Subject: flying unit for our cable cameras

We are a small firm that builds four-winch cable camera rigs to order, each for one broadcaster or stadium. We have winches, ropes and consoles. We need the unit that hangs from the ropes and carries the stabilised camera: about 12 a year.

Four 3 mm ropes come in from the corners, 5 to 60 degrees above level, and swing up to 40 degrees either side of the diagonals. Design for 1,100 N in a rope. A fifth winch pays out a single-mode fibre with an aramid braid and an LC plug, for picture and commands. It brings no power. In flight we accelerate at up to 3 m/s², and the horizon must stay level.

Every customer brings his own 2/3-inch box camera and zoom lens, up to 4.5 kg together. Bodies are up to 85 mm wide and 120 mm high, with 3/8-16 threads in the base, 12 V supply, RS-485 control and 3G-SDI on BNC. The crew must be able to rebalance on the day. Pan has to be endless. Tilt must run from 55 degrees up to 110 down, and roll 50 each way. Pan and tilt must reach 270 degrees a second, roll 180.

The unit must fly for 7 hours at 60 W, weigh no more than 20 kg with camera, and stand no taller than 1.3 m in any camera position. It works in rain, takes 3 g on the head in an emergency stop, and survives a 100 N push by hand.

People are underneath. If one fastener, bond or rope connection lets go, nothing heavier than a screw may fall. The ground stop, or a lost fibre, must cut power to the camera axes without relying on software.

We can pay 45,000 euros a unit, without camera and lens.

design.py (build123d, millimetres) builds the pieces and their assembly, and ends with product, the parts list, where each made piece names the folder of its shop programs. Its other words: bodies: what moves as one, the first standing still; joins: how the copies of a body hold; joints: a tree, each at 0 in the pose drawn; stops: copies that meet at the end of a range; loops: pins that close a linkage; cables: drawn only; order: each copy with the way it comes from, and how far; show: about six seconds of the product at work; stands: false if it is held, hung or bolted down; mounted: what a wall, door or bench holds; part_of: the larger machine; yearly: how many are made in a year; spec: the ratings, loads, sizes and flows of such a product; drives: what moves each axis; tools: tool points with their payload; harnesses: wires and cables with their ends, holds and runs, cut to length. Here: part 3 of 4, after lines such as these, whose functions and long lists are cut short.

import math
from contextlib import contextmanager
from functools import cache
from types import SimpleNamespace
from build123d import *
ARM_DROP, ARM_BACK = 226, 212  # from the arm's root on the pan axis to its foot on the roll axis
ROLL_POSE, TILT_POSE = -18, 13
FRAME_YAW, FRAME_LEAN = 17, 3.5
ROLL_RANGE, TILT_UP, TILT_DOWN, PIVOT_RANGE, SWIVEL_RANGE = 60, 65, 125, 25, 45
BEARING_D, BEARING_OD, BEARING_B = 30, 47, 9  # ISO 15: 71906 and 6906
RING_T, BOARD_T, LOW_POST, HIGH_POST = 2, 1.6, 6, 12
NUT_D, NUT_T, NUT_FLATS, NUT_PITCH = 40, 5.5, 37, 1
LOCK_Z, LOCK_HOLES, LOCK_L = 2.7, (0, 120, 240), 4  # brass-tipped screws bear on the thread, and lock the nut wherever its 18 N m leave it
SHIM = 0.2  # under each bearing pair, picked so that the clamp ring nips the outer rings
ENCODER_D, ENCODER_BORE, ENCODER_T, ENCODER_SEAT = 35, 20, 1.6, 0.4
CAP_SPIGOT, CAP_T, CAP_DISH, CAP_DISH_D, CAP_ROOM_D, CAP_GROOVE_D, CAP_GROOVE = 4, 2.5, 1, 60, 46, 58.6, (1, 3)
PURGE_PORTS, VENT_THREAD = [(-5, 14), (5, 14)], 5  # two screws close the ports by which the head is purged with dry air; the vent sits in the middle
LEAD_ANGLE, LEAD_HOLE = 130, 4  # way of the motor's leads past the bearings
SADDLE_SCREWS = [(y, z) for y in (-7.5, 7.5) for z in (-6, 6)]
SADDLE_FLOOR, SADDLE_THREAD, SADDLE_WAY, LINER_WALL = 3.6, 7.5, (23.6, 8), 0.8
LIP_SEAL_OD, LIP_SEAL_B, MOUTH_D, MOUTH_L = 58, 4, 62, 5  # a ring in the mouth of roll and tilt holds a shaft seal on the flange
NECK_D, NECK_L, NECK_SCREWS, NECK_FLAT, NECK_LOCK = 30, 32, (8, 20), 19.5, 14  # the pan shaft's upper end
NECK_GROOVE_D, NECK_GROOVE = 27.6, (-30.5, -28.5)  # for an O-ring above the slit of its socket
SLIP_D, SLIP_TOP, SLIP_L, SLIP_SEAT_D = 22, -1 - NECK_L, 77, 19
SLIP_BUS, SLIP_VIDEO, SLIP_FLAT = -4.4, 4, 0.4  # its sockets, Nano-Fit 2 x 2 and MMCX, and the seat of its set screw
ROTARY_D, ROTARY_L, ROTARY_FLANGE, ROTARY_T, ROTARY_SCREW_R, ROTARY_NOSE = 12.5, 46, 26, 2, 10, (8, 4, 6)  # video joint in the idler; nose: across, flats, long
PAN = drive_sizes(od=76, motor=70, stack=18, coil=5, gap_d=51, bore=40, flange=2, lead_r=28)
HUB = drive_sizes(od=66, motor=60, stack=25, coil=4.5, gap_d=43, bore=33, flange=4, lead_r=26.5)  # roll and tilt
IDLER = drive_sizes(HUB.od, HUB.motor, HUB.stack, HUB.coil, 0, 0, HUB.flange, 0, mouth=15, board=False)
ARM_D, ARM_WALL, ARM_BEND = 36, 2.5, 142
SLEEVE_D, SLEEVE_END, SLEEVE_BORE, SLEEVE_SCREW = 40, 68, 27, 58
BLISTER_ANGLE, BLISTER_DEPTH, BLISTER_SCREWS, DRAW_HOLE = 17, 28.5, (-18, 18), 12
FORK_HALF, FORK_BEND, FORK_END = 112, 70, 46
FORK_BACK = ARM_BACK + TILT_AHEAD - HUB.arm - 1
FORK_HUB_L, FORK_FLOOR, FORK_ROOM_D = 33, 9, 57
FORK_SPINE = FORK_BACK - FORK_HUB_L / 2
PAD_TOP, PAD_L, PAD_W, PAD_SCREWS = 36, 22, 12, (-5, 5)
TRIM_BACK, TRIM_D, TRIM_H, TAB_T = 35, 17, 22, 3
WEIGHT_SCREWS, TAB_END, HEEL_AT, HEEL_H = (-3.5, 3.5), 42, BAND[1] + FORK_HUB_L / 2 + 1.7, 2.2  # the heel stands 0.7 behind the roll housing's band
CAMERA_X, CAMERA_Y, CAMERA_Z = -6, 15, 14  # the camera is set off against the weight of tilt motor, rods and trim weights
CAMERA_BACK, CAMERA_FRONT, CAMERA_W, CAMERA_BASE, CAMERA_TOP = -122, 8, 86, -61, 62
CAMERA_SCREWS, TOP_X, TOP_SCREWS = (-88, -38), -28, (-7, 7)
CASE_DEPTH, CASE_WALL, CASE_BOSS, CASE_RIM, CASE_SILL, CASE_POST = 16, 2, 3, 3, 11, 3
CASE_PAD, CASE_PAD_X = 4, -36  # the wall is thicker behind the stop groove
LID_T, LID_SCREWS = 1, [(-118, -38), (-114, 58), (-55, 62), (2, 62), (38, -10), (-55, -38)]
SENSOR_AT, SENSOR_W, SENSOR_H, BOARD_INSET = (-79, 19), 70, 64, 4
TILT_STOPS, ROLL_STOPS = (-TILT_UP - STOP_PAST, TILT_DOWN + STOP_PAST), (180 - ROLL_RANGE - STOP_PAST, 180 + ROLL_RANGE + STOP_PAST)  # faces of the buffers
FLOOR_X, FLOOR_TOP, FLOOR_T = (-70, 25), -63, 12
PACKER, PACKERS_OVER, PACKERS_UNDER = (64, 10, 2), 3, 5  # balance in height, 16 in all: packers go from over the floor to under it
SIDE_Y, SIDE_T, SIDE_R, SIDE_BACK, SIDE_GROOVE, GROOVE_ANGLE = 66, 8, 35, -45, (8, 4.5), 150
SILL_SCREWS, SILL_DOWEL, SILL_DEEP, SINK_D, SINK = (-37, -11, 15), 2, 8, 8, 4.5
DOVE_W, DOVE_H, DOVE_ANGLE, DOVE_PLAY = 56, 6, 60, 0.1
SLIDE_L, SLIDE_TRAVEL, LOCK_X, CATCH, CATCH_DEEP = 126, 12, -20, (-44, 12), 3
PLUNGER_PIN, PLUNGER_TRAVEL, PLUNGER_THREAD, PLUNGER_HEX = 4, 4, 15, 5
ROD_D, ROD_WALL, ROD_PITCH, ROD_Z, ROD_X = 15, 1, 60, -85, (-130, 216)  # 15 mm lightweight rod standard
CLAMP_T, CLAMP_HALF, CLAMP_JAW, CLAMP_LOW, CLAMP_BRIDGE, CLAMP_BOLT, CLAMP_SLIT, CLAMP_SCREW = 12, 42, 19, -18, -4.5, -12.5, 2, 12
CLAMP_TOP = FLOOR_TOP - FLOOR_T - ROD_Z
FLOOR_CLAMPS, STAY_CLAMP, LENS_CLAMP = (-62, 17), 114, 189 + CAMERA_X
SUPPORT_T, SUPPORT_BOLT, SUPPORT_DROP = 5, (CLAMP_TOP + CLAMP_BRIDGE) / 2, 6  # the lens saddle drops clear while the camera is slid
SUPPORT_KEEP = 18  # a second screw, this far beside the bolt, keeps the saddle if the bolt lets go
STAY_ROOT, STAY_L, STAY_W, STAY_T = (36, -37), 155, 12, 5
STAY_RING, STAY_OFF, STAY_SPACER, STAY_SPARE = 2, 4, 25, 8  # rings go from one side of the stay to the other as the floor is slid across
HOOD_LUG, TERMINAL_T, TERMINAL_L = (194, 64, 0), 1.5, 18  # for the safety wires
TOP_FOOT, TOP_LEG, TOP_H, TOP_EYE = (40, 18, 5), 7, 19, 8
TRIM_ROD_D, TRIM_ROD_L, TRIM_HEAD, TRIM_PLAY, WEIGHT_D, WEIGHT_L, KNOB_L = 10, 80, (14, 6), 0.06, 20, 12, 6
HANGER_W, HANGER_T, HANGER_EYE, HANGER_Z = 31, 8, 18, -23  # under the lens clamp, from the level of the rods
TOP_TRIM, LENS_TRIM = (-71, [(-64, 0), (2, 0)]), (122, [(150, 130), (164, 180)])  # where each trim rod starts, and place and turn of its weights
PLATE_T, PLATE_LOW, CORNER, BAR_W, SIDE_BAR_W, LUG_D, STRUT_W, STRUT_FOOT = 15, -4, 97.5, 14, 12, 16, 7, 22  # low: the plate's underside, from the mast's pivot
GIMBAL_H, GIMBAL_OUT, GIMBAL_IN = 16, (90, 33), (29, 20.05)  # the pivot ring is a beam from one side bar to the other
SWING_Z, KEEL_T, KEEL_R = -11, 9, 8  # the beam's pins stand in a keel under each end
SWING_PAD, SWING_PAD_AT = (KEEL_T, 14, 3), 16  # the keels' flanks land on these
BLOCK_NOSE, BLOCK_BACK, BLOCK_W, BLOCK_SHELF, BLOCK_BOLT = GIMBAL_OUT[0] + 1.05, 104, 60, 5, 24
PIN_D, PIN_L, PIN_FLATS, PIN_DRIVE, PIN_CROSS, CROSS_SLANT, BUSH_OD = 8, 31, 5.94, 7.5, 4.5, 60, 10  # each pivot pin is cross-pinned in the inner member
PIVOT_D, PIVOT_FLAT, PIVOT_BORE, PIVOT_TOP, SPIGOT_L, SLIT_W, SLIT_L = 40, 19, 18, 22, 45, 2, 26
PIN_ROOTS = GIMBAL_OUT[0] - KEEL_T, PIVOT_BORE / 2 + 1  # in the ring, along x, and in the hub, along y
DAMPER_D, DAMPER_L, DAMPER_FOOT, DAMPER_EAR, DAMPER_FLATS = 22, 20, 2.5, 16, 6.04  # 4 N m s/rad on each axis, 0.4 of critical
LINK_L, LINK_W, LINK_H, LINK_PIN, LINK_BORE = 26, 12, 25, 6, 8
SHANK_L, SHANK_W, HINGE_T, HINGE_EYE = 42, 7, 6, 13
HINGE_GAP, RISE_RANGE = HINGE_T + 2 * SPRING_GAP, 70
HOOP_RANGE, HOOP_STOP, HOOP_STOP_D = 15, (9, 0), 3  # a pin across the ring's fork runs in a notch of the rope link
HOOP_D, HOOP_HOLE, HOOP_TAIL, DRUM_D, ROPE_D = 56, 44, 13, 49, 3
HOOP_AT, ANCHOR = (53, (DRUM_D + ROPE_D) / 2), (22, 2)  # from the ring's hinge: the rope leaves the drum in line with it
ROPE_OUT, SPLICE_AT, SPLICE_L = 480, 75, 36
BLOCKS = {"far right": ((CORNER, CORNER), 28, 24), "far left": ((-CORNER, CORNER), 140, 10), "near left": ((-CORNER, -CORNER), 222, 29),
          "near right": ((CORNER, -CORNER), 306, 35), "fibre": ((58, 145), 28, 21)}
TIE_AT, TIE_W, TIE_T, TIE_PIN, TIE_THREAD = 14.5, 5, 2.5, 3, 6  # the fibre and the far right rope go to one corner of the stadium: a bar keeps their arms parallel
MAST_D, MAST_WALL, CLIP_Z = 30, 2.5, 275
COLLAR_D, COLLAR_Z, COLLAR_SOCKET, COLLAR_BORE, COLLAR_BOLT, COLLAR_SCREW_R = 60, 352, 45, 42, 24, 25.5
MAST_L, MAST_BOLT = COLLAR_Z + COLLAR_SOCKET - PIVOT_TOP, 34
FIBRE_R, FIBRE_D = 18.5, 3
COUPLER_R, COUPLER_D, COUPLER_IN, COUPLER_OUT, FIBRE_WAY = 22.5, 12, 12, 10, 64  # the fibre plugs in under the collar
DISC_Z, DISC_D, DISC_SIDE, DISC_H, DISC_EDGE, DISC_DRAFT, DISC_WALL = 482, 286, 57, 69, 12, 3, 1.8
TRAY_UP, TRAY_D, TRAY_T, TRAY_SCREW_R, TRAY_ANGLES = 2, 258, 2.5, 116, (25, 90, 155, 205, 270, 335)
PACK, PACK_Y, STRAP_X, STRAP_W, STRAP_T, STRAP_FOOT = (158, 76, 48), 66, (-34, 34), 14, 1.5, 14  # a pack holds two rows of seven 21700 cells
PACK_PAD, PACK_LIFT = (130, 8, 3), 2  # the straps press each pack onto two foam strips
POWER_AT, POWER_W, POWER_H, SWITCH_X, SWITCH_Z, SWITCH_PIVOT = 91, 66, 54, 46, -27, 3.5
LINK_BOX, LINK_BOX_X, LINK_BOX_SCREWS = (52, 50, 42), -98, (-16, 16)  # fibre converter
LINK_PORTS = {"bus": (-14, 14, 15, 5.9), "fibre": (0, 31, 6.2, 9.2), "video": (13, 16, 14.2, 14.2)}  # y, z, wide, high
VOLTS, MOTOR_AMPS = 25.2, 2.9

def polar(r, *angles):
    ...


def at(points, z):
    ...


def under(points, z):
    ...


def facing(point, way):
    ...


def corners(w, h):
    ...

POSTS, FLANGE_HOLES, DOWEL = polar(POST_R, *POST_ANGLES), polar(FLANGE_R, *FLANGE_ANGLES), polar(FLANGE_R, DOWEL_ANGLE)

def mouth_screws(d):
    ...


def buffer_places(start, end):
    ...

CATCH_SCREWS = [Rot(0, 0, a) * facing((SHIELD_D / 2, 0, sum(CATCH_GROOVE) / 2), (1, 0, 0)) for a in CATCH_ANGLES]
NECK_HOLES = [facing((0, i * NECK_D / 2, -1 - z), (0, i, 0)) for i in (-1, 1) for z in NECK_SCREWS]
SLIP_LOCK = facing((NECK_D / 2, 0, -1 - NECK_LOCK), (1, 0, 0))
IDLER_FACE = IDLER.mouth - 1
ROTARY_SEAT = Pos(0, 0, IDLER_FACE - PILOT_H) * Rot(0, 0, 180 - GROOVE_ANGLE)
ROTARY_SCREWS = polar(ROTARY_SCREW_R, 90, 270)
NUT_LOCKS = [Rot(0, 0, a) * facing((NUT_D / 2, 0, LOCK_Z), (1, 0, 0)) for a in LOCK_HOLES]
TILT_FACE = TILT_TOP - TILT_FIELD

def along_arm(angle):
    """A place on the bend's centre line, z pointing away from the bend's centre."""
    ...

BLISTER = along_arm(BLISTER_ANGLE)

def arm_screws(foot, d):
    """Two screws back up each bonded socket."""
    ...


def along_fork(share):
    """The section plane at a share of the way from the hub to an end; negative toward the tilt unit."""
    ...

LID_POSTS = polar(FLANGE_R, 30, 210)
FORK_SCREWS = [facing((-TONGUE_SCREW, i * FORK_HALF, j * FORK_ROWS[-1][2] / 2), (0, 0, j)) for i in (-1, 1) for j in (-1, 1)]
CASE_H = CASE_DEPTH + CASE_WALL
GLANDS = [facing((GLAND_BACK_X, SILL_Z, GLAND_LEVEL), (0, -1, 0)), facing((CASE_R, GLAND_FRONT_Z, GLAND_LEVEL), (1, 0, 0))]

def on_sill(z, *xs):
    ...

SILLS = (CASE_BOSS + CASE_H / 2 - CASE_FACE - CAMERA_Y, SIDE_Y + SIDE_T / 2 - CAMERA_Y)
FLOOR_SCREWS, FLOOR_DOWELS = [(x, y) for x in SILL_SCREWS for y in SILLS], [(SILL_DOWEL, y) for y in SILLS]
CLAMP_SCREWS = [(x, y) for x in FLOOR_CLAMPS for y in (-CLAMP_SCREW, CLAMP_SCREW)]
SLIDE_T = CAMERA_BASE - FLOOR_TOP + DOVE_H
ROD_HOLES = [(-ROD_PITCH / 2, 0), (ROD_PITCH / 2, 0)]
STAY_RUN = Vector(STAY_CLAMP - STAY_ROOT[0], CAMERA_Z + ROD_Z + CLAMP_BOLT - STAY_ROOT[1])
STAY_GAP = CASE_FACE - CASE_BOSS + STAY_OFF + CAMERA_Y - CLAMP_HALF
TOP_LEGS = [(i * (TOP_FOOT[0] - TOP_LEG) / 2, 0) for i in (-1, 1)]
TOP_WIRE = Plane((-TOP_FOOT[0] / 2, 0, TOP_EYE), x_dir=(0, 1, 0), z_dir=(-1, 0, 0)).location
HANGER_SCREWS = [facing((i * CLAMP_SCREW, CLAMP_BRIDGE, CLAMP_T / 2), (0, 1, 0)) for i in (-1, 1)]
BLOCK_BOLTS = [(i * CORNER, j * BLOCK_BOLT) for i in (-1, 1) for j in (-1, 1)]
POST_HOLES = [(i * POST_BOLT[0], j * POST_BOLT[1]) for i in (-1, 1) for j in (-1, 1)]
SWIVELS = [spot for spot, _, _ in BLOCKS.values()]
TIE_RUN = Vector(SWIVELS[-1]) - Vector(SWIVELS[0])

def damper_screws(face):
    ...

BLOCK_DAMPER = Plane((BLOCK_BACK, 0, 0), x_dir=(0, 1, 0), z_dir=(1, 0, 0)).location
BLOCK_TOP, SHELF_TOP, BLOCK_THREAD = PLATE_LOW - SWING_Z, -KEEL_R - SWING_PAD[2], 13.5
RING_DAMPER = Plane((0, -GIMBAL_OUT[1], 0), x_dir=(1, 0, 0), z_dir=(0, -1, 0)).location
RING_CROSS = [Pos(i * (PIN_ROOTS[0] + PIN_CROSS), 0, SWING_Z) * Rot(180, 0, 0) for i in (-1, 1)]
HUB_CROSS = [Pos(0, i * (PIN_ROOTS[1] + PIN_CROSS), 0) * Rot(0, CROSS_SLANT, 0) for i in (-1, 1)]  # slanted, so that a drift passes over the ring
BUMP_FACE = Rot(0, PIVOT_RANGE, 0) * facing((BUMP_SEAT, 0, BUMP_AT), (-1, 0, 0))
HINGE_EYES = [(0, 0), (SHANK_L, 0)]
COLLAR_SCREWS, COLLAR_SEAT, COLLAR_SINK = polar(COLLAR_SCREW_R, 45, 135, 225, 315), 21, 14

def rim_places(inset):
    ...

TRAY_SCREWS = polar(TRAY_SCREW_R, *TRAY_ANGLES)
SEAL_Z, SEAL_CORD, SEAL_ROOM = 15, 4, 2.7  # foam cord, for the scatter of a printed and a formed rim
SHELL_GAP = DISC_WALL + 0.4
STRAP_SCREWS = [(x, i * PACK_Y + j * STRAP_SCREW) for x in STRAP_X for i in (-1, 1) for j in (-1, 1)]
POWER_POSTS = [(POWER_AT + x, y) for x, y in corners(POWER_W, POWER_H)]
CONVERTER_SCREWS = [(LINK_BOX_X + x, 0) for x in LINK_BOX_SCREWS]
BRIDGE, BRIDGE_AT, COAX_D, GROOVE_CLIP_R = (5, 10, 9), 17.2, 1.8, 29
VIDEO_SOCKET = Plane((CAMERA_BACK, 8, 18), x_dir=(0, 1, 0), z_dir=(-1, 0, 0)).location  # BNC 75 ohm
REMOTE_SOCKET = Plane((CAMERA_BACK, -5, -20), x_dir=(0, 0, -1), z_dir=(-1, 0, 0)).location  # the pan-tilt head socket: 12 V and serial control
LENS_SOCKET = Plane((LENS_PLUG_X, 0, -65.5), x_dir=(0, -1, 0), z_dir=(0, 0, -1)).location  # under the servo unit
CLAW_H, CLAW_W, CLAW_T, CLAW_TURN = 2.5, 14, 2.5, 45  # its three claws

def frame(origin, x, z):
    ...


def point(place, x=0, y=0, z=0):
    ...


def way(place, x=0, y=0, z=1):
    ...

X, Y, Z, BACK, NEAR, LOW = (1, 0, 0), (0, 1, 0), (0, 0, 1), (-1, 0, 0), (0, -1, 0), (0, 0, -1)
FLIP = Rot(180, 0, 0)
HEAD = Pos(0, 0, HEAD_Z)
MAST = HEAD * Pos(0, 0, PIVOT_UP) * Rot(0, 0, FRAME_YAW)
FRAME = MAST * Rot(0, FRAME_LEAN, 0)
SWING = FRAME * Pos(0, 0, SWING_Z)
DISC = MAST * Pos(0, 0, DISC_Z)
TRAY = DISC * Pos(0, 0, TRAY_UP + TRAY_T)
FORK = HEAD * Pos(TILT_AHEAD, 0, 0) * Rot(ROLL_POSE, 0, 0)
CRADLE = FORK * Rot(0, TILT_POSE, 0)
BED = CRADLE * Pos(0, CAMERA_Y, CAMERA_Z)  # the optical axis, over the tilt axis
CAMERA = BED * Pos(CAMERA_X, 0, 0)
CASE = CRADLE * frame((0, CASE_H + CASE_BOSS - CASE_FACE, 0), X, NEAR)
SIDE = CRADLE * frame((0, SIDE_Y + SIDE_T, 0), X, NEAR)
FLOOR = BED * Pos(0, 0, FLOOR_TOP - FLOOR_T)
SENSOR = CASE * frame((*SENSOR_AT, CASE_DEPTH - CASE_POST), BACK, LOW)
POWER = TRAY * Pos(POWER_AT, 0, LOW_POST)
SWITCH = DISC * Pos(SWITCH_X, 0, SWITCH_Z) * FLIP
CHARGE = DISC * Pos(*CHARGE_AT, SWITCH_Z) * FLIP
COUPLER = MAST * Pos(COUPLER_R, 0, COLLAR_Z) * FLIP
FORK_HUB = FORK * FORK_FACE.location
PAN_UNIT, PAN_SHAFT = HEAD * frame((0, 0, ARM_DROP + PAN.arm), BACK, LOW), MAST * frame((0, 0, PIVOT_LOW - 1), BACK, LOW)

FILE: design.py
ROLL_UNIT, ROLL_SHAFT = HEAD * frame((HUB.arm - ARM_BACK, 0, 0), Z, BACK), FORK_HUB * Pos(0, 0, 1)
TILT_UNIT, TILT_SHAFT = (link * frame((0, HUB.arm - FORK_HALF, 0), BACK, NEAR) for link in (FORK, CRADLE))
IDLER_UNIT, IDLER_AXLE = (link * frame((0, FORK_HALF - HUB.arm, 0), BACK, Y) for link in (FORK, CRADLE))
ROTARY = IDLER_AXLE * ROTARY_SEAT
LINKS = {name: FRAME * Pos(*spot, PLATE_LOW + PLATE_T / 2) * Rot(0, 0, heading) for name, (spot, heading, _) in BLOCKS.items()}
SHANKS = {name: LINKS[name] * Pos(LINK_L, 0, 0) * Rot(0, -rise, 0) * Rot(90, 0, 0) for name, (_, _, rise) in BLOCKS.items()}
HOOPS = {name: shank * Pos(SHANK_L, 0, 0) for name, shank in SHANKS.items()}

# ---- The copies, in the order of assembly
# Screws without a lock nut go in with medium thread-locker, but for those of covers, pack straps and clamps.
PLACES, BODIES, JOINS, JOINTS, BENCHES = {}, {"frame": []}, [], [], [[]]


def put(piece, body, *places, come=Z, travel=40, join=None, together=False):
    """Fits copies of a piece, each from its own direction `come`, and gives the last one's name. join: (copy, how)."""
    name = None
    for place in places:
        PLACES.setdefault(piece, []).append(place)
        name = f"{piece}-{len(PLACES[piece])}"
        BODIES.setdefault(body, []).append(name)
        if together:
            BENCHES[-1][-1]["put"].append(name)
        else:
            BENCHES[-1].append({"put": [name], "from": way(place, *come), "travel": travel})
        if join:
            JOINS.append([name, *join])
    return name


@contextmanager
def group(name, come, travel):
    """What is put inside is built on a bench of its own, and then fitted as one."""
    BENCHES.append([])
    yield
    built = BENCHES.pop()
    BENCHES[-1] += [{"group": name, "steps": built}, {"put": ["@" + name], "from": come, "travel": travel}]


def hinge(name, on, moves, place, axis=Z, **more):
    JOINTS.append({"name": name, "type": "hinge", "on": on, "moves": moves, "at": point(place), "axis": way(place, *axis), **more})


def slider(name, on, moves, place, axis, **more):
    hinge(name, on, moves, place, axis, type="slide", **more)


def fork_bolt(body, place, across):
    """A shoulder bolt through a fork: its nut seats on the shoulder, and doesn't pinch the fork."""
    put(f"Shoulder screw 6x{across}", body, place * Pos(0, 0, across / 2), travel=across + 16)
    put("Washer M5", body, place * Pos(0, 0, -across / 2) * FLIP, travel=12)
    put("Lock nut M5", body, place * Pos(0, 0, -across / 2 - 1) * FLIP, travel=12)


def on_housing(unit, s):
    return unit * frame((0, 0, s.arm), Z, X)


def saddle_on(piece, body, case, unit, s):
    """Bedded in epoxy, which also seals the cable way; the housing stays with its arm for good."""
    name = put(piece, body, on_housing(unit, s), join=(case, "glue"))
    put("Saddle grommet", body, on_housing(unit, s) * Pos(0, 0, s.od / 2), travel=50, join=(name, "glue"))
    put("Screw M4x10", body, *[on_housing(unit, s) * Pos(x, y, s.od / 2 + SADDLE_FLOOR) for y, x in SADDLE_SCREWS], travel=50)
    return name


def drive_unit(name, kind, s, unit, outer, axle, inner):
    """A direct drive, complete but for its cap: housing on body `outer`, shaft on body `inner`."""
    case = put(f"{kind} housing", outer, unit)
    put(f"{kind} stator", outer, unit * Pos(0, 0, s.stator), come=LOW, travel=50, join=(case, "glue"))
    put(f"{kind} windings", outer, unit * Pos(0, 0, s.stator), together=True)
    if s is HUB:
        with group(f"{name} seal", way(unit, *LOW), 20):
            ring = put("Seal ring", outer, unit, join=(case, "glue"))
            put("Lip seal", outer, unit * Pos(0, 0, MOUTH_L - LIP_SEAL_B), travel=15, join=(ring, "press"))
        put("Button M2.5x4", outer, *unit * mouth_screws(s.od), travel=15)
    with group(f"{name} shaft", way(axle, *LOW), 80):
        spindle = put(f"{kind} shaft", inner, axle)
        put(f"{kind} rotor", inner, axle * Pos(0, 0, s.stator), travel=70, join=(spindle, "glue"))
        if s is HUB:
            put("Dowel 3x8", inner, *axle * under(DOWEL, 3), join=(spindle, "press"))
    put("Bearing shim", outer, unit * Pos(0, 0, s.seat - SHIM), travel=50)
    for z in (s.seat, s.seat + BEARING_B):
        put("Drive bearing outer", outer, unit * Pos(0, 0, z), travel=50)
        put("Drive bearing inner", inner, axle * Pos(0, 0, z), together=True, join=(spindle, "press"))
    with group(f"{name} nut", way(axle), 40):
        nut = put("Shaft nut", inner, axle * Pos(0, 0, s.deck))
        put("Lock screw", inner, *[axle * Pos(0, 0, s.deck) * hole * Pos(0, 0, LOCK_L - (NUT_D - BEARING_D) / 2) for hole in NUT_LOCKS], travel=7)
    put("Clamp ring", outer, unit * Pos(0, 0, s.deck))
    put("Encoder ring", inner, axle * Pos(0, 0, s.deck + NUT_T - ENCODER_SEAT), join=(nut, "glue"))
    put("Standoff 6", outer, *unit * at(POSTS, s.deck + RING_T))
    put("Driver board", outer, unit * Pos(0, 0, s.board))
    put("Standoff 12", outer, *[unit * post * Rot(0, 0, 30) for post in at(POSTS, s.board + BOARD_T)])


def close_unit(name, kind, s, unit, body):
    with group(f"{name} cap", way(unit), 20):
        put(f"{kind} cap", body, unit * Pos(0, 0, s.cap))
        put("Cap seal", body, unit * Pos(0, 0, s.cap + sum(CAP_GROOVE) / 2), come=LOW, travel=10)
    put("Seal screw M2.5x10", body, *unit * at(POSTS, s.cap + CAP_SPIGOT + CAP_T - CAP_DISH), travel=20)


def damper(face, outer, pin, inner):
    put("Damper case", outer, face, travel=20)
    put("Damper rotor", inner, pin, together=True)
    put("Button M4x10", outer, *damper_screws(face * Pos(0, 0, DAMPER_FOOT)), travel=25)


# Frame and mast pivot; disc and head are wider than the frame's opening, so the mast can't drop out of it
CROSS_PIN = Pos(0, 0, -GIMBAL_H / 2)
RING_PINS = [SWING * frame((i * PIN_ROOTS[0], 0, 0), Y, (i, 0, 0)) for i in (1, -1)]
HUB_PINS = [MAST * Rot(0, CROSS_SLANT, 0) * frame((0, i * PIN_ROOTS[1], 0), X, (0, i, 0)) for i in (1, -1)]
BEAM_SIDES = [Rot(0, 0, turn) for turn in (0, 180)]
put("Frame plate", "frame", FRAME * Pos(0, 0, PLATE_LOW))
put("Swivel bush", "frame", *FRAME * (at(SWIVELS, PLATE_LOW + PLATE_T) + under(SWIVELS, PLATE_LOW)), travel=12, join=("Frame plate-1", "press"))
with group("pivot", way(FRAME, *LOW), 90):
    put("Pivot ring", "pivot ring", FRAME)
    put("Pivot bush", "pivot ring", *[FRAME * facing((0, i * GIMBAL_IN[1], 0), (0, -i, 0)) for i in (1, -1)], travel=12, join=("Pivot ring-1", "press"))
    put("Pivot hub", "mast", MAST, come=LOW, travel=90)
    put("Pivot pin", "mast", *HUB_PINS, join=("Pivot hub-1", "glue"))  # retaining compound takes up their play, and keeps rain out of the mast
    put("Spring pin", "mast", *[MAST * place * CROSS_PIN for place in HUB_CROSS], join=("Pivot hub-1", "press"))
    put("Pivot pin", "pivot ring", *RING_PINS)
    put("Spring pin", "pivot ring", *[FRAME * place * CROSS_PIN for place in RING_CROSS], join=("Pivot ring-1", "press"))
    for k, side in enumerate(BEAM_SIDES, 1):
        with group(f"buffer {k}", way(FRAME), 30):
            put("Buffer post", "pivot ring", FRAME * side)
            put("Mast buffer", "pivot ring", FRAME * side * BUMP_FACE, travel=15)
        with group(f"trunnion {k}", way(SWING * side, *X), 25):
            block = put("Pivot block", "frame", SWING * side)
            put("Pivot bush", "frame", SWING * side * facing((BLOCK_NOSE, 0, 0), BACK), join=(block, "press"))
            put("Swing pad", "frame", *[SWING * side * Pos(PIN_ROOTS[0] + KEEL_T / 2, i * SWING_PAD_AT, SHELF_TOP) for i in (-1, 1)], travel=25, join=(block, "glue"))
    put("Screw M4x25", "pivot ring", *FRAME * under(POST_HOLES, -GIMBAL_H / 2))
    damper(FRAME * RING_DAMPER, "pivot ring", HUB_PINS[1], "mast")
    damper(SWING * BEAM_SIDES[1] * BLOCK_DAMPER, "frame", RING_PINS[1], "pivot ring")
put("Screw M4x25", "frame", *FRAME * at(BLOCK_BOLTS, PLATE_LOW + PLATE_T))

# Rope arms: swivel link, rope link and ring. A taut line pulls them straight; the disc springs keep a slack one off the curved arm
ANCHORS = {}
for name, (_, _, rise) in BLOCKS.items():
    link, shank, block = f"{name} link", f"{name} shank", f"{name} block"
    with group(f"{name} arm", way(LINKS[name], *X), 30):
        eyes = put("Rope link", shank, SHANKS[name] * Pos(0, 0, -HINGE_T / 2))
        put("Hinge bush", shank, *SHANKS[name] * at(HINGE_EYES, -HINGE_T / 2), travel=15, join=(eyes, "press"))
        washer = put("Disc spring", shank, *[SHANKS[name] * side * Pos(0, 0, -HINGE_GAP / 2) for side in (Pos(), FLIP)], come=LOW, travel=10)
        knuckle = put("Swivel link", link, LINKS[name], come=BACK, travel=25)
        fork_bolt(link, SHANKS[name], LINK_W)
        drag = put("Disc spring", shank, *[HOOPS[name] * side * Pos(0, 0, -HINGE_GAP / 2) for side in (Pos(), FLIP)], come=LOW, travel=10)
        with group(block, way(HOOPS[name], *X), 25):
            ring = put("Rope ring", block, HOOPS[name])
            ANCHORS[name] = put("Dowel 6x12", block, HOOPS[name] * Pos(*ANCHOR, -LINK_W / 2), travel=15, join=(ring, "press"))
            put("Hard dowel 3x12", block, HOOPS[name] * Pos(*HOOP_STOP, -LINK_W / 2), travel=15, join=(ring, "press"))
        fork_bolt(block, HOOPS[name], LINK_W)
    fork_bolt(link, LINKS[name], LINK_H)
    # The swivel's range is what the lines ask for; a loose one turns on until its fork meets a bar
    hinge(f"{name} swivel", "frame", link, LINKS[name], holds_by="load", range=[-SWIVEL_RANGE, SWIVEL_RANGE])
    hinge(f"{name} rise", link, shank, SHANKS[name], range=[-rise, RISE_RANGE - rise], holds_by=[washer, knuckle])
    hinge(f"{name} ring", shank, block, HOOPS[name], range=[-HOOP_RANGE, HOOP_RANGE], holds_by=[drag, ring])
TIE_ENDS = {f"{name} link": LINKS[name] * Pos(TIE_AT, 0, -LINK_H / 2 - TIE_PIN) for name in ("far right", "fibre")}
put("Tie bar", "tie bar", frame(point(TIE_ENDS["far right link"]), way(FRAME, *TIE_RUN), way(FRAME)), come=LOW, travel=20)
for link, end in TIE_ENDS.items():
    put("Shoulder screw 4x3", link, end * FLIP, travel=20)
hinge("tie bar", "far right link", "tie bar", TIE_ENDS["far right link"], range=[-SWIVEL_RANGE, SWIVEL_RANGE], holds_by="load")


def cross_bolt(length, z, half):
    """Goes in wet with sealant, under head and nut too: the mast's bore leads down to the slip ring."""
    put(f"Screw M5x{length}", "mast", MAST * facing((0, -half, z), NEAR), travel=55)
    put("Lock nut M5", "mast", MAST * facing((0, half, z), Y), travel=15)


# Mast and disc
put("Mast", "mast", MAST * Pos(0, 0, PIVOT_TOP), travel=60, join=("Pivot hub-1", "glue"))
cross_bolt(40, PIVOT_TOP + MAST_BOLT, MAST_D / 2)
put("Fibre clip", "mast", MAST * Pos(0, 0, CLIP_Z), travel=150, join=("Mast-1", "glue"))
put("Collar", "mast", MAST * Pos(0, 0, COLLAR_Z), travel=60, join=("Mast-1", "glue"))
cross_bolt(50, COLLAR_Z + COLLAR_BOLT, COLLAR_SEAT)
put("Fibre socket", "mast", COUPLER, travel=20)
with group("disc", list(Z), 50):
    put("Disc shell", "mast", DISC)
    put("Insert M4", "mast", *DISC * (rim_places(SHELL_GAP + 0.1) + at(TRAY_SCREWS, TRAY_UP)), join=("Disc shell-1", "press"))  # knurled and set with heat
    put("Main switch", "mast", SWITCH, come=LOW)
    put("Switch lever", "switch lever", SWITCH * Pos(0, 0, SWITCH_PIVOT) * Rot(0, 12, 0), together=True)
    put("Switch nut", "mast", SWITCH)
    put("Charging socket", "mast", CHARGE)
    put("Socket nut", "mast", CHARGE * FLIP * Pos(0, 0, 3))
    with group("tray", list(Z), 40):
        put("Tray", "mast", TRAY * Pos(0, 0, -TRAY_T))
        put("Clinch nut", "mast", *TRAY * under(STRAP_SCREWS, -TRAY_T), travel=10, join=("Tray-1", "press"))
        put("Fibre converter", "mast", TRAY * Pos(LINK_BOX_X, 0, 0))
        put("Button M4x8", "mast", *TRAY * under(CONVERTER_SCREWS, -TRAY_T))
        put("Standoff 6", "mast", *TRAY * at(POWER_POSTS, 0))
        put("Power board", "mast", POWER)
        put("Button M2.5x6", "mast", *POWER * at(corners(POWER_W, POWER_H), BOARD_T))
    put("Button M4x8", "mast", *TRAY * at(TRAY_SCREWS, 0))
put("Screw M5x12", "mast", *TRAY * at(COLLAR_SCREWS, 0))
TRAY_TIES = [TRAY * Pos(32, i * 8.5, 0) for i in (1, -1)]
put("Tie bridge", "mast", *TRAY_TIES, join=("Tray-1", "glue"))

put("Pack pad", "mast", *[TRAY * Pos(0, i * PACK_Y + j * (PACK[1] - PACK_PAD[1]) / 2, 0) for i in (-1, 1) for j in (-1, 1)], join=("Tray-1", "glue"))
put("Battery pack", "mast", *[TRAY * Pos(0, i * PACK_Y, PACK_LIFT) for i in (-1, 1)])
put("Pack strap", "mast", *[TRAY * Pos(x, i * PACK_Y, 0) * Rot(0, 0, 90) for x in STRAP_X for i in (-1, 1)], travel=60)
put("Button M4x8", "mast", *TRAY * at(STRAP_SCREWS, STRAP_T), travel=60)

# Pan unit, curved arm and roll unit. The head comes off the mast by four screws and two plugs, and the slip ring then lifts out of the shaft
with group("pan unit", list(LOW), 50):
    drive_unit("pan", "Pan", PAN, PAN_UNIT, "arm", PAN_SHAFT, "mast")
    put("Slip ring case", "mast", PAN_SHAFT * Pos(0, 0, SLIP_TOP), come=LOW, travel=90)
    put("Slip ring rotor", "arm", PAN_UNIT * Pos(0, 0, SLIP_TOP), together=True)  # its leads drive it
    put("Lock screw", "mast", PAN_SHAFT * SLIP_LOCK * Pos(0, 0, -SLIP_FLAT), travel=10)
    put("Pan shield", "mast", PAN_SHAFT, come=LOW, travel=50, join=("Pan shaft-1", "glue"))
    put("Set screw M3x5", "mast", *[PAN_SHAFT * hole * Pos(0, 0, 0.7) for hole in CATCH_SCREWS], travel=10)
    put("Neck seal", "mast", PAN_SHAFT * Pos(0, 0, sum(NECK_GROOVE) / 2), come=LOW, travel=10)
    saddle_on("Pan sleeve", "arm", "Pan housing-1", PAN_UNIT, PAN)
put("Screw M5x8", "mast", *[PAN_SHAFT * hole * Pos(0, 0, NECK_FLAT - NECK_D / 2) for hole in NECK_HOLES], travel=20)
put("Curved arm", "arm", HEAD, come=BACK, join=("Pan sleeve-1", "glue"))
with group("roll unit", list(LOW), 50):
    drive_unit("roll", "Hub", HUB, ROLL_UNIT, "arm", ROLL_SHAFT, "fork")
    JOINS.append([saddle_on("Roll sleeve", "arm", "Hub housing-1", ROLL_UNIT, HUB), "Curved arm-1", "glue"])
put("Button M4x6", "arm", *HEAD * (arm_screws(False, SLEEVE_D) + arm_screws(True, ARM_D)))

# Fork
with group("fork", way(FORK, *X), 30):
    put("Fork", "fork", FORK)
    put("Stop buffer", "fork", *FORK_HUB * buffer_places(*ROLL_STOPS), travel=10, join=("Fork-1", "glue"))
put("Screw M4x14", "fork", *FORK_HUB * under(FLANGE_HOLES, -FORK_FLOOR))
tab = FORK * Pos(-FORK_SPINE, 0, PAD_TOP)
with group("roll trim", way(FORK), 40):  # after the fork, so that the heel drops in behind the roll housing's band
    put("Trim tab", "fork", tab)
    put("Roll weight", "fork", tab * Pos(-TRIM_BACK, 0, TAB_T))
    put("Button M3x10", "fork", *[tab * Pos(x - TRIM_BACK, 0, 0) * FLIP for x in WEIGHT_SCREWS])
put("Button M3x10", "fork", *[tab * Pos(x, 0, TAB_T) for x in PAD_SCREWS])
FORK_TIES = [FORK * frame((FORK_FLOOR - FORK_BACK, i * BRIDGE_AT, 0), (0, i, 0), X) for i in (-1, 1)]
put("Tie bridge", "fork", *FORK_TIES, join=("Fork-1", "glue"))
for z in (FORK_FLOOR, FORK_FLOOR + HIGH_POST):
    put("Standoff 12", "fork", *FORK_HUB * under(LID_POSTS, -z))

# The cradle is built whole, with tilt unit and idler on it. It is the mandrel that keeps their bearings in line while both knuckles cure in the fork
with group("cradle", way(FORK, *X), 40):
    drive_unit("tilt", "Hub", HUB, TILT_UNIT, "fork", TILT_SHAFT, "cradle")
    JOINS.append([saddle_on("Fork knuckle", "fork", "Hub housing-2", TILT_UNIT, HUB), "Fork-1", "glue"])
    with group("sensor case", way(CASE, *LOW), 30):
        put("Sensor case", "cradle", CASE)
        put("Stop buffer", "cradle", *CASE * Pos(0, 0, CASE_H + CASE_BOSS) * buffer_places(*TILT_STOPS), travel=10, join=("Sensor case-1", "glue"))
        put("Gland", "cradle", *CASE * GLANDS)
        put("Dowel 4x30", "cradle", *CASE * Pos(0, SILL_DEEP, 0) * on_sill(CASE_H / 2, SILL_DOWEL), join=("Sensor case-1", "press"))
    put("Screw M4x14", "cradle", *CASE * under(FLANGE_HOLES, CASE_DEPTH - CASE_PAD))
    put("Stabiliser board", "cradle", SENSOR)
    put("Button M2.5x6", "cradle", *SENSOR * at(corners(SENSOR_W, SENSOR_H), BOARD_T))
    with group("case lid", way(CASE, *LOW), 20):
        put("Case lid", "cradle", CASE * Pos(0, 0, -LID_T))
        put("Case gasket", "cradle", CASE, join=("Case lid-1", "glue"))
    put("Button M2.5x6", "cradle", *CASE * under(LID_SCREWS, -LID_T), travel=20)
    near, far = ([FLOOR * Pos(0, y, FLOOR_T + k * PACKER[2]) for k in range(PACKERS_OVER)] for y in SILLS)
    put("Packer", "cradle", *near[::-1], come=LOW, travel=30)
    put("Cradle floor", "cradle", FLOOR, come=LOW)
    put("Packer", "cradle", *far, travel=30)
    with group("idler", way(CRADLE), 40):
        put("Idler housing", "fork", IDLER_UNIT)
        put("Idler shaft", "cradle", IDLER_AXLE, come=LOW, travel=50)
        put("Idler bearing outer", "fork", IDLER_UNIT * Pos(0, 0, IDLER.seat + 0.5))
        put("Idler bearing inner", "cradle", IDLER_AXLE * Pos(0, 0, IDLER.seat + 0.5), together=True, join=("Idler shaft-1", "press"))
        put("Rotary joint case", "cradle", ROTARY, come=LOW, travel=60)  # its sealed flange closes the shaft's bore
        put("Rotary joint nose", "fork", IDLER_UNIT * Pos(ROTARY_SEAT.position), together=True)
        put("Button M2.5x6", "cradle", *ROTARY * under(ROTARY_SCREWS, -ROTARY_T))
        put("Idler plate", "fork", IDLER_UNIT * Pos(0, 0, IDLER.deck))
        put("Standoff 12", "fork", *IDLER_UNIT * at(POSTS, IDLER.deck + RING_T))
        JOINS.append([saddle_on("Fork knuckle", "fork", "Idler housing-1", IDLER_UNIT, IDLER), "Fork-1", "glue"])
        put("Dowel 3x8", "cradle", *IDLER_AXLE * under(DOWEL, IDLER_FACE + 4), join=("Idler shaft-1", "press"))
        put("Cradle side", "cradle", SIDE)
        put("Screw M4x10", "cradle", *SIDE * at(FLANGE_HOLES, SIDE_T - SINK))
        put("Dowel 4x30", "cradle", *SIDE * Pos(0, SILL_DEEP, 0) * on_sill(SIDE_T / 2, SILL_DOWEL), join=("Cradle side-1", "press"))
        GROOVE_CLIP = SIDE * Rot(0, 0, GROOVE_ANGLE) * Pos(GROOVE_CLIP_R, 0, SIDE_T - SIDE_GROOVE[1])
        put("Groove clip", "cradle", GROOVE_CLIP, join=("Cradle side-1", "glue"))
    put("Packer", "cradle", *[FLOOR * Pos(0, y, -(k + 1) * PACKER[2]) for y in SILLS for k in range(PACKERS_UNDER)], come=LOW, travel=20)
    put("Screw M4x35", "cradle", *FLOOR * under(FLOOR_SCREWS, -PACKERS_UNDER * PACKER[2]))
put("Button M4x8", "fork", *FORK * FORK_SCREWS)


def trim_rod(name, body, line, start, weights, eyes):
    """Threads a trim rod along the x axis of `line` through its weights and the eyes, each given as (x, turn), and sets their knobs on it."""
    def on_rod(x, turn=0):
        return line * frame((x, 0, 0), Z, X) * Rot(0, 0, turn)

    with group(name, way(line, *BACK), 50):
        put("Trim rod", body, on_rod(start))
        put("Tilt weight", body, *[on_rod(*w) for w in weights if w < eyes[0]], travel=TRIM_ROD_L)
    put("Tilt weight", body, *[on_rod(*w) for w in weights if w > eyes[0]], travel=25)
    put("Trim knob", body, *[on_rod(*spot) * facing(((TRIM_ROD_D - TRIM_PLAY) / 2 + KNOB_L, 0, 0), X) for spot in eyes + weights], on_rod(start + TRIM_ROD_L), travel=10)


# Camera and lens; the plate's ramp pushes the catch down, and its knob is pulled to take the camera out
RAIL, PLUNGER = CAMERA * Pos(TOP_X, 0, CAMERA_TOP), FLOOR * Pos(*CATCH, FLOOR_T - DOVE_H + CATCH_DEEP - 0.5 - PLUNGER_TRAVEL - PLUNGER_THREAD) * FLIP
EYES = {"rail": RAIL * TOP_WIRE, "hood": CAMERA * frame(HOOD_LUG, BACK, Y)}
with group("camera", way(CAMERA, *X), 200):
    put("Camera", "camera", CAMERA)
    slide = CAMERA * Pos(0, 0, CAMERA_BASE - SLIDE_T)
    put("Slide plate", "camera", slide, come=LOW)
    put("Camera screw", "camera", *slide * under([(x, 0) for x in CAMERA_SCREWS], SINK))
    put("Top clamp", "camera", RAIL)
    put("Rail screw", "camera", *[RAIL * Pos(x, 0, TOP_FOOT[2]) for x in TOP_SCREWS])
    put("Eye terminal", "camera", EYES["rail"])
    put("Button M4x8", "camera", EYES["rail"] * Pos(0, 0, TERMINAL_T))
    trim_rod("top trim", "camera", CAMERA * Pos(0, 0, CAMERA_TOP + TOP_H), *TOP_TRIM, [(TOP_X + x, 0) for x, _ in TOP_LEGS])
    put("Lens", "camera", CAMERA, come=X, join=("Camera-1", "clamp"))  # the mount's ring turns over the claws, not the lens
    BENCHES[-1][-1]["turn"] = {"at": point(CAMERA), "axis": way(CAMERA, *X), "angle": CLAW_TURN}
    put("Front glass", "camera", CAMERA, together=True)
    put("Hood", "camera", CAMERA, come=X, join=("Lens-1", "clamp"))
    put("Near rain cover", "camera", CAMERA * Rot(90, 0, 0), travel=70)
    put("Far rain cover", "camera", CAMERA * Rot(90, 0, 0), come=LOW, travel=70, join=("Near rain cover-1", "sew"))
    put("Cover strap", "camera", CAMERA, join=("Near rain cover-1", "sew"))
    BENCHES[-1][-1] = {"put": ["Cover strap-1"], "in_place": "wound"}
    JOINS.append(["Cover strap-1", "Hood-1", "tie"])
    put("Eye terminal", "camera", EYES["hood"])
    put("Button M4x8", "camera", EYES["hood"] * Pos(0, 0, TERMINAL_T))
with group("catch", way(PLUNGER), 30):
    put("Plunger body", "cradle", PLUNGER)
    put("Plunger pin", "catch", PLUNGER, together=True)
    put("Plunger nut", "cradle", *FLOOR * under([CATCH], 0), come=LOW)
put("Slide lock", "cradle", *FLOOR * under([(LOCK_X, 0)], FLOOR_T - DOVE_H - 25))
CROWN = CRADLE * Pos(0, SIDE_Y + SIDE_T / 2, SIDE_R)
CROWN_EYES = {"hood": CROWN, "rail": CROWN * Pos(0, 0, TERMINAL_T) * Rot(0, 0, 180)}
put("Eye terminal", "cradle", *CROWN_EYES.values())
put("Screw M4x12", "cradle", CROWN * Pos(0, 0, 2 * TERMINAL_T))

# Rods, stay and lens support
CLAMPS = {x: BED * frame((x - CLAMP_T / 2, 0, ROD_Z), Y, X) for x in (*FLOOR_CLAMPS, STAY_CLAMP, LENS_CLAMP)}


def clamp_end(x, side, out=0, turn=0):
    return BED * Pos(x, side * (CLAMP_HALF + out), ROD_Z + CLAMP_BOLT) * Rot(0, turn, 0) * Rot(-90 * side, 0, 0)


put("Rod clamp", "cradle", *[CLAMPS[x] for x in FLOOR_CLAMPS], come=NEAR)
put("Screw M4x20", "cradle", *BED * under(CLAMP_SCREWS, ROD_Z + CLAMP_BRIDGE))
put("Lens rod", "cradle", *[BED * facing((ROD_X[0], y, ROD_Z), X) for y, _ in ROD_HOLES], travel=200)
put("Rod clamp", "cradle", CLAMPS[STAY_CLAMP], travel=140)
SUPPORT = BED * frame((LENS_CLAMP - CLAMP_T / 2 - SUPPORT_T, 0, 0), Y, X)
with group("lens saddle", way(CAMERA, *LOW), 60):
    put("Lens saddle", "lens saddle", SUPPORT)
    put("Lens pad", "lens saddle", SUPPORT, come=Y, join=("Lens saddle-1", "glue"))
    put("Carriage bolt", "cradle", SUPPORT * Pos(0, ROD_Z + SUPPORT_BOLT, 0) * FLIP)
with group("lens clamp", way(BED, *X), 60):
    put("Rod clamp", "cradle", CLAMPS[LENS_CLAMP])
    put("Trim hanger", "cradle", CLAMPS[LENS_CLAMP], come=NEAR)
    put("Button M4x22", "cradle", *[CLAMPS[LENS_CLAMP] * screw * Pos(0, 0, CLAMP_TOP - CLAMP_BRIDGE) for screw in HANGER_SCREWS])
trim_rod("lens trim", "cradle", BED * Pos(0, 0, ROD_Z + HANGER_Z), *LENS_TRIM, [(LENS_CLAMP, 180)])
put("Knurled nut", "cradle", CLAMPS[LENS_CLAMP] * Pos(0, SUPPORT_BOLT, CLAMP_T))
put("Button M3x10", "cradle", SUPPORT * Pos(SUPPORT_KEEP, ROD_Z + SUPPORT_BOLT, 0) * FLIP, travel=15)  # thread-locker holds it just short of pinching the saddle
JOINS += [[f"Rod clamp-{k}", f"Lens rod-{n}", "clamp"] for k in (1, 2, 3, 4) for n in (1, 2)]
put("Thumb screw", "cradle", clamp_end(FLOOR_CLAMPS[0], -1), clamp_end(FLOOR_CLAMPS[0], 1))
put("Screw M4x20", "cradle", clamp_end(FLOOR_CLAMPS[1], -1), clamp_end(FLOOR_CLAMPS[1], 1))
put("Clamp lever", "cradle", *[clamp_end(LENS_CLAMP, side, turn=50) for side in (-1, 1)], clamp_end(STAY_CLAMP, 1, turn=160))  # the last lies back along its rod, clear of the fork at full tilt
stay = CASE * frame((*STAY_ROOT, CASE_H + STAY_OFF), STAY_RUN, Z)
put("Stay spacer", "cradle", clamp_end(STAY_CLAMP, -1))
put("Stay ring", "cradle", *[stay * Pos(0, 0, z) for z in range(-STAY_OFF, 0, STAY_RING)], *[clamp_end(STAY_CLAMP, -1, out) for out in range(STAY_SPACER, round(STAY_GAP), STAY_RING)])
put("Rod stay", "cradle", stay)
put("Stay ring", "cradle", *[clamp_end(STAY_CLAMP, -1, STAY_GAP + STAY_T + out) for out in range(0, STAY_SPARE, STAY_RING)])
put("Screw M4x16", "cradle", stay * Pos(0, 0, STAY_T))
put("Screw M4x70", "cradle", clamp_end(STAY_CLAMP, -1, STAY_GAP + STAY_T + STAY_SPARE), travel=80)
# The plugs hold by latch or bayonet
put("Remote plug", "camera", CAMERA * REMOTE_SOCKET, travel=10, join=("Camera-1", "press"))
put("Video plug", "camera", CAMERA * VIDEO_SOCKET, travel=8, join=("Camera-1", "press"))
put("Lens plug", "camera", CAMERA * LENS_SOCKET, travel=10, join=("Lens-1", "press"))

# Covers, once the looms are in
close_unit("pan", "Pan", PAN, PAN_UNIT, "arm")
close_unit("roll", "Hub", HUB, ROLL_UNIT, "arm")
close_unit("tilt", "Tilt", HUB, TILT_UNIT, "fork")
put("Vent", "fork", TILT_UNIT * Pos(0, 0, HUB.cap + TILT_FACE), travel=15)
put("Seal screw M2.5x6", "fork", *TILT_UNIT * at(PURGE_PORTS, HUB.cap + TILT_FACE), travel=15)
close_unit("idler", "Hub", IDLER, IDLER_UNIT, "fork")
with group("fork lid", way(FORK, *X), 8):
    put("Fork lid", "fork", FORK_HUB * Pos(0, 0, -FORK_HUB_L - LID_T))
    put("Fork gasket", "fork", FORK_HUB * Pos(0, 0, -FORK_HUB_L), join=("Fork lid-1", "glue"))
put("Seal screw M2.5x6", "fork", *FORK_HUB * under(LID_POSTS, -FORK_HUB_L - LID_T), travel=8)
put("Arm blister", "arm", HEAD * BLISTER, come=LOW, travel=20)
put("Button M2.5x12", "arm", *HEAD * BLISTER * under([(x, 0) for x in BLISTER_SCREWS], -BLISTER_DEPTH), travel=20)
put("Disc seal", "mast", DISC * Pos(0, 0, SEAL_Z), travel=60)
put("Disc cover", "mast", DISC, travel=70)
put("Button M4x8", "mast", *DISC * rim_places(-0.05))
for name, hoop in HOOPS.items():
    if name != "fibre":
        put("Splice sleeve", f"{name} block", hoop * facing((SPLICE_AT, 0, 0), X))

# The mast hangs plumb by its weight, 14.9 kg with the centre 95 mm under its own pins and 84 under the beam's
hinge("mast swing", "frame", "pivot ring", SWING, X, range=[-PIVOT_RANGE, PIVOT_RANGE], holds_by="load")
hinge("mast lean", "pivot ring", "mast", FRAME, Y, range=[FRAME_LEAN - PIVOT_RANGE, FRAME_LEAN + PIVOT_RANGE], holds_by="load")
hinge("main switch", "mast", "switch lever", SWITCH * Pos(0, 0, SWITCH_PIVOT), Y, range=[-24, 0], holds_by=["Main switch-1", "Switch lever-1"])
hinge("pan", "mast", "arm", HEAD * Pos(0, 0, ARM_DROP))
hinge("roll", "arm", "fork", HEAD * Pos(-ARM_BACK, 0, 0), X, range=[-ROLL_RANGE - ROLL_POSE, ROLL_RANGE - ROLL_POSE])
hinge("tilt", "fork", "cradle", FORK * Pos(0, -FORK_HALF, 0), Y, range=[-TILT_UP - TILT_POSE, TILT_DOWN - TILT_POSE])
slider("lens support", "cradle", "lens saddle", SUPPORT * Pos(0, ROD_Z, 0), Y, range=[-SUPPORT_DROP, 0], holds_by=["Carriage bolt-1", "Lens saddle-1"])
slider("balance", "cradle", "camera", slide, X, range=[-SLIDE_TRAVEL - CAMERA_X, SLIDE_TRAVEL - CAMERA_X], after={"lens support": -SUPPORT_DROP}, holds_by=["Slide lock-1", "Slide plate-1"])
slider("catch", "cradle", "catch", PLUNGER, Z, range=[0, PLUNGER_TRAVEL], holds_by=["Plunger body-1", "Plunger pin-1"])


# ---- Ropes: each takes a round turn on its ring's drum, which bears most of the pull, and ends in a spliced eye on the anchor pin
def on_block(name, x, y, heading=X, z=0):
    return [f"{name} block", point(HOOPS[name], x, y, z), way(HOOPS[name], *heading)]


def made_fast(name, d, lead):
    """A line's way from the sleeve inward; lead: how far it moves across the drum."""
    (x, y), drum, eye = HOOP_AT, (DRUM_D + d) / 2, (LINK_PIN + d) / 2
    turn = [on_block(name, x + drum * u, y + drum * v, (v, -u, 0), lead * (0.5 - k / 8)) for k, (u, v) in enumerate(polar(1, *range(270, -91, -45)))]
    bight = [on_block(name, ANCHOR[0] + eye * u, ANCHOR[1] + eye * v, (v, -u, 0), -lead / 2) for u, v in polar(1, 270, 180, 90)]
    return [on_block(name, SPLICE_AT + SPLICE_L, 0, BACK), on_block(name, SPLICE_AT, 0, BACK), *turn, *bight, on_block(name, x - 10, 0, z=-lead / 2)]


ROPES = [{"d": ROPE_D, "finish": "#3c444c plastic", "through": [on_block(name, ROPE_OUT, 0, BACK), *made_fast(name, ROPE_D, ROPE_D + 0.2)]} for name in BLOCKS if name != "fibre"]
ROPES += [{"d": 1.5, "finish": "#3c444c plastic", "through": made_fast("fibre", 1.5, 5.4)}]  # the tail of the fibre's aramid braid
# Two tethers, spliced into the ropes under the sleeves, hand a rope to the next arm if its own fails
ROPES += [{"d": 2, "finish": "#c9ced2 plastic", "through": [
    on_block(f"{side} left", SPLICE_AT, 0, (-8, -1.5, -i)), on_block(f"{side} left", ANCHOR[0], -9, (-8, -1, -4 * i), -14 * i), ["frame", point(FRAME, 0, y, -37), way(FRAME, *X)],
    on_block(f"{side} right", ANCHOR[0], -9, (8, 1, -4 * i), 14 * i), on_block(f"{side} right", SPLICE_AT, 0, (8, 1.5, -i))]}
    for side, i, y in (("near", 1, -122), ("far", -1, 110))]
# A third ties the fibre's braid to the far right rope, with slack for the two arms to rise apart
ROPES += [{"d": 2, "finish": "#c9ced2 plastic", "through": [
    on_block("fibre", SPLICE_AT + SPLICE_L, 0, (8, -1.5, 1)), on_block("fibre", SPLICE_AT + SPLICE_L + 40, -12, Z, 30),
    on_block("far right", SPLICE_AT + SPLICE_L, 0, (-8, 1.5, 1))]}]
# Safety wires bond camera and hood to the cradle, and the lens lies between the two
ROPES += [{"d": 2, "finish": "stainless steel", "through": [
    ["cradle", point(CROWN_EYES[name], TERMINAL_L, 0, 2.1), way(CROWN_EYES[name], *X)], ["camera", point(CAMERA, *bight), way(CAMERA, *heading)], ["camera", point(EYES[name], TERMINAL_L, 0, 2.1), way(EYES[name], *BACK)]]}
    for name, bight, heading in (("rail", (-50, 58, 54), (-1, 0, 3)), ("hood", (95, 68, -24), X))]


# ---- Wiring
# 25.2 V: two packs > diodes, 6.3 A slow fuse, main switch and stop switch on the power board > slip ring > pan, roll and tilt drivers > stabiliser board; 3.6 A, and the controller keeps the sum under 8 A
# 25.2 V, 1 A fuse: power board > fibre converter.  12 V, 3 A: stabiliser board > camera, and through 1 A > lens.  5 V and 3.3 V: made on each board
# 29.4 V, 2 x 3 A: charging socket > a blocking diode for each pack on the power board; the packs stay in the disc
# Motors: three leads to J3 of the unit's own driver, 2.9 A, 8 A peak.  Encoders: chips under the drivers.  Inertial sensor: on the stabiliser board
# CAN runs beside the supply from the converter to every board; the stabiliser board passes it on as RS-485 to the camera's remote socket and to the lens
# There are no brakes. The stop button is on the ground: it, or a dark fibre, opens the converter's RUN contact, which is wired to the gate of the stop switch and cuts the head's supply past every processor
def route(place, *points):
    return [point(place, *p) for p in points]


def header(board, ref, threaded=False):
    """A plug on a board; threaded: its housing goes on once the wires are through."""
    return {"board": board, "ref": ref, "fitted_in_place": threaded}


def tie(k, d):
    place = PLACES["Tie bridge"][k - 1]
    return {"tie": f"Tie bridge-{k}", "at": point(place, 0, 0, BRIDGE[2] + d / 2), "along": way(place, *X)}


def port(copy, by, place, spot, out, row=Y, **more):
    return {"on": copy, "by": by, "at": point(place, *spot), "out": way(place, *out), "row": way(place, *row), **more}


def inline(other, side):
    """Half of the video plug pair under the pan cap."""
    return {"by": "U.FL", "mates": other, "body": "arm", "at": point(PAN_UNIT, *VIDEO_PAIR), "out": way(PAN_UNIT, 0, 0, -side), "exit": way(PAN_UNIT, side, 0, 0)}


def hold(by, place, spot, along, **more):
    return {"by": by, "at": point(place, *spot), "along": way(place, *along), **more}


def harness(name, after, a, b, via, wires=(), cable=None, holds=None, **run):
    """One run from end a to end b. wires: (net, size and colour, amps) from pin 1 on."""
    return {"name": name, "after": after, "ends": {"a": a, "b": b}, "holds": holds or {}, "runs": [{"via": ["a", *via, "b"], **run}],
            "wires": [[net, f"a.{pin}", f"b.{pin}", size, amps] for pin, (net, size, amps) in enumerate(wires, 1)], "cables": [{**cable, "from": "a", "to": "b"}] if cable else []}


def bus(amps, plus="+24V", size="AWG20"):
    return [(plus, f"{size} PTFE red", amps), ("GND", f"{size} PTFE black", amps), ("CANH", "AWG26 PTFE yellow", 0.05), ("CANL", "AWG26 PTFE green", 0.05)]


def to_arm(unit, s):
    """From a driver's J1 down through the notch and out under the saddle."""
    return route(unit, (24.5, 7, s.board + 5), (27, 1.6, s.board), (27.5, 1.4, s.deck), (30, 1.4, s.arm + 3), (s.od / 2 + 6, 1.4, s.arm))


def to_shaft(unit, s):
    """From a driver's J2 round to its centre hole."""
    return route(unit, (22, -8, s.board + 5.5), (16, -4, s.board + 6), (6, -3, s.board + 6), (1, -2.5, s.board - 1))


def over_deck(unit, s):
    """The video cable's arch from the shaft (the first two points) to the saddle."""
    return route(unit, (-3, 1, s.cap - 20), (0, 1, s.cap - 6), (12, 0, s.cap), (24.5, -1, s.cap - 7), (27, -1.6, s.deck + 2), (30, -1.6, s.arm + 2), (s.od / 2 + 8, -1.6, s.arm - 3))


def in_arm(y):
    return [point(HEAD * along_arm(angle), 0, y) for angle in range(0, 91, 30)]


def in_mast(side):
    """A turn of slack in the collar lets the plugs follow the head out of its socket."""
    slack = [(*polar(15 * side, 90 * k)[0], DISC_Z - 25 - 9 * k) for k in range(5)]
    return route(MAST, *slack, *[(6 * side, 0, z) for z in (COLLAR_Z + COLLAR_SOCKET, COLLAR_Z, PIVOT_TOP + SPIGOT_L, 0)])


def in_fork(side):
    return [point(FORK * along_fork(side * k / 5).location) for k in range(1, 5)]


LAST, DISC_WIRED, PORTS_X, SLIP_END = "Lens plug-1", "Tie bridge-2", LINK_BOX_X + LINK_BOX[0] / 2, SLIP_TOP + SLIP_L + 3
COAX, CABLE_Y = {"kind": "coax 75 ohm robot cable", "d": COAX_D}, CAMERA_W / 2 + 10
FIBRE_CABLE, VIDEO_PAIR = {"kind": "fibre yellow", "d": FIBRE_D}, (11, 0, PAN.cap)  # the small video plugs are the 75 ohm kind
FIBRE_TIE = HOOPS["fibre"] * Pos(*ANCHOR) * Rot(0, 0, -20) * Pos(0, (LINK_PIN + FIBRE_D) / 2 + 0.3)
IN_GLAND = [hold(f"Gland-{k}", CASE * gland, (0, 0, 5), Z) for k, gland in enumerate(GLANDS, 1)]
CAMERA_CORES = [["GND", "1", "7", "black", 2], ["+12V", "2", "6", "red", 2], ["CAMERA_A", "3", "1", "yellow", 0.05], ["CAMERA_B", "4", "2", "green", 0.05]]
HARNESSES = [
    *[harness(f"Pack {k}", LAST, port(f"Battery pack-{k}", "lead", TRAY, (PACK[0] / 2, i * 46, 34), X), header("Power board-1", ref), [68, *route(TRAY, (100, i * 42, 39), (110, i * 26, 42))],
              [("GND", "AWG18 silicone black", 3.6), (net, "AWG18 silicone red", 3.6)]) for k, i, ref, net in ((1, -1, "J2", "PACK_B"), (2, 1, "J1", "PACK_A"))],
    harness("Switch", "@tray", port("Main switch-1", "lead", SWITCH, (0, 0, -17), LOW, X, pitch=4.7), header("Power board-1", "J5"), [66, *route(TRAY, (SWITCH_X, 0, 15), (55, 0, 27))],
            [("SWITCH", "AWG26 PTFE white", 0.01), ("GND", "AWG26 PTFE black", 0.01)]),
    harness("Charging", "@tray", port("Charging socket-1", "lead", CHARGE, (0, 0, -COUPLER_IN), LOW, X), header("Power board-1", "J6"),
            [150, *route(TRAY, (39, 20, -9), (SWITCH_X, 5, 3), (55, 6, 30), (100, 2, 38))],
            [(net, f"AWG22 PTFE {colour}", 3) for net, colour in (("CHARGE_A", "red"), ("GND", "black"), ("GND", "black"), ("CHARGE_B", "orange"))], cover="sleeve"),
    harness("Converter", DISC_WIRED, header("Power board-1", "J4"), port("Fibre converter-1", "JST XH 5", TRAY, (PORTS_X, *LINK_PORTS["bus"][:2]), X),
            [45, point(TRAY, 55, -11, 26), "tie", 104], [*bus(0.2, "LINK_24V", "AWG24"), ("RUN", "AWG26 PTFE white", 0.01)], holds={"tie": tie(2, 2.4)}, cover="twisted"),
    harness("Fibre", LAST, {"by": "open", "body": "fibre block", "at": point(HOOPS["fibre"], ROPE_OUT), "out": way(HOOPS["fibre"], *BACK)}, port("Fibre socket-1", "LC", COUPLER, (0, 0, COUPLER_OUT), Z, X),
            [458, *route(HOOPS["fibre"], (SPLICE_AT, -1), (HOOP_AT[0], -0.7)), "anchor", 590, *route(MAST, (25, 95, 58), (-28, 52, 56), (-42, 5, 56), (-15, -36, 60), (25, -27, 90), (30, -4, 145), (20, 0, 220)), "clip", 33.5],
            cable=FIBRE_CABLE,
            holds={"anchor": {"tie": ANCHORS["fibre"], "at": point(FIBRE_TIE), "along": way(FIBRE_TIE, *BACK)},
                   "clip": hold("Fibre clip-1", MAST, (FIBRE_R, 0, CLIP_Z), Z)}),
    harness("Fibre tail", DISC_WIRED, port("Fibre socket-1", "lead", COUPLER, (0, 0, -COUPLER_IN), LOW), port("Fibre converter-1", "LC", TRAY, (PORTS_X, *LINK_PORTS["fibre"][:2]), X),
            [190, point(MAST, FIBRE_R + 1, 0, COLLAR_Z + COLLAR_SOCKET), *route(TRAY, (15, 0, -25), (0, 0, 16))], cable=FIBRE_CABLE),
    harness("Mast bus", DISC_WIRED, header("Power board-1", "J3", True), port("Slip ring case-1", "Nano-Fit 2x2", PAN_SHAFT, (SLIP_BUS, 0, SLIP_TOP), LOW),
            [50, point(TRAY, 56, 11, 30), "tie", 635, point(TRAY, 10, 9, -5), *in_mast(1)], bus(3.4, "HEAD_24V"), holds={"tie": tie(1, 2.7)}, cover="twisted"),
    harness("Mast video", DISC_WIRED, port("Fibre converter-1", "BNC", TRAY, (PORTS_X, *LINK_PORTS["video"][:2]), X, fitted_in_place=True), port("Slip ring case-1", "MMCX", PAN_SHAFT, (SLIP_VIDEO, 0, SLIP_TOP), LOW),
            [645, *route(TRAY, (-18, 10, 12), (-8, 6, -15)), *in_mast(-1)], cable=COAX),
    harness("Pan bus", LAST, header("Driver board-1", "J2"), port("Slip ring rotor-1", "lead", PAN_UNIT, (1, -1, SLIP_END), Z), [50, *to_shaft(PAN_UNIT, PAN)], bus(3.4)),
    harness("Arm bus", LAST, header("Driver board-1", "J1", True), header("Driver board-2", "J1", True), [420, *to_arm(PAN_UNIT, PAN), *in_arm(4), *to_arm(ROLL_UNIT, HUB)[::-1]], bus(2.8), cover="twisted"),
    harness("Fork bus", LAST, header("Driver board-2", "J2"), header("Driver board-3", "J1", True),
            [137, *to_shaft(ROLL_UNIT, HUB), point(FORK, -FORK_BACK, -3), "tie", 275, *in_fork(-1), *to_arm(TILT_UNIT, HUB)[::-1]], bus(2.1), holds={"tie": tie(3, 2.7)}, cover="twisted"),
    harness("Cradle bus", "Stabiliser board-1", header("Driver board-3", "J2"), header("Stabiliser board-1", "J1"),
            [160, *to_shaft(TILT_UNIT, HUB), *route(CASE, (0, 0, CASE_H + 4), (-8, 6, 5), (-24, 16, 5))], bus(1.4), cover="twisted"),
    *[harness(f"{name} motor", f"Driver board-{k}", port(windings, "lead", unit, (*polar(s.lead_r, LEAD_ANGLE)[0], s.stator + s.stack + s.coil), Z), header(f"Driver board-{k}", "J3", True),
              [55, *route(unit, *[(*polar(s.lead_r, LEAD_ANGLE)[0], z) for z in (s.floor + 5, s.board)], (-18.5, 14, s.board + 5.5))],
              [(net, f"AWG20 PTFE {colour}", MOTOR_AMPS) for net, colour in zip("WVU", ("blue", "white", "brown"))])
      for k, name, windings, unit, s in ((1, "Pan", "Pan windings-1", PAN_UNIT, PAN), (2, "Roll", "Hub windings-1", ROLL_UNIT, HUB), (3, "Tilt", "Hub windings-2", TILT_UNIT, HUB))],
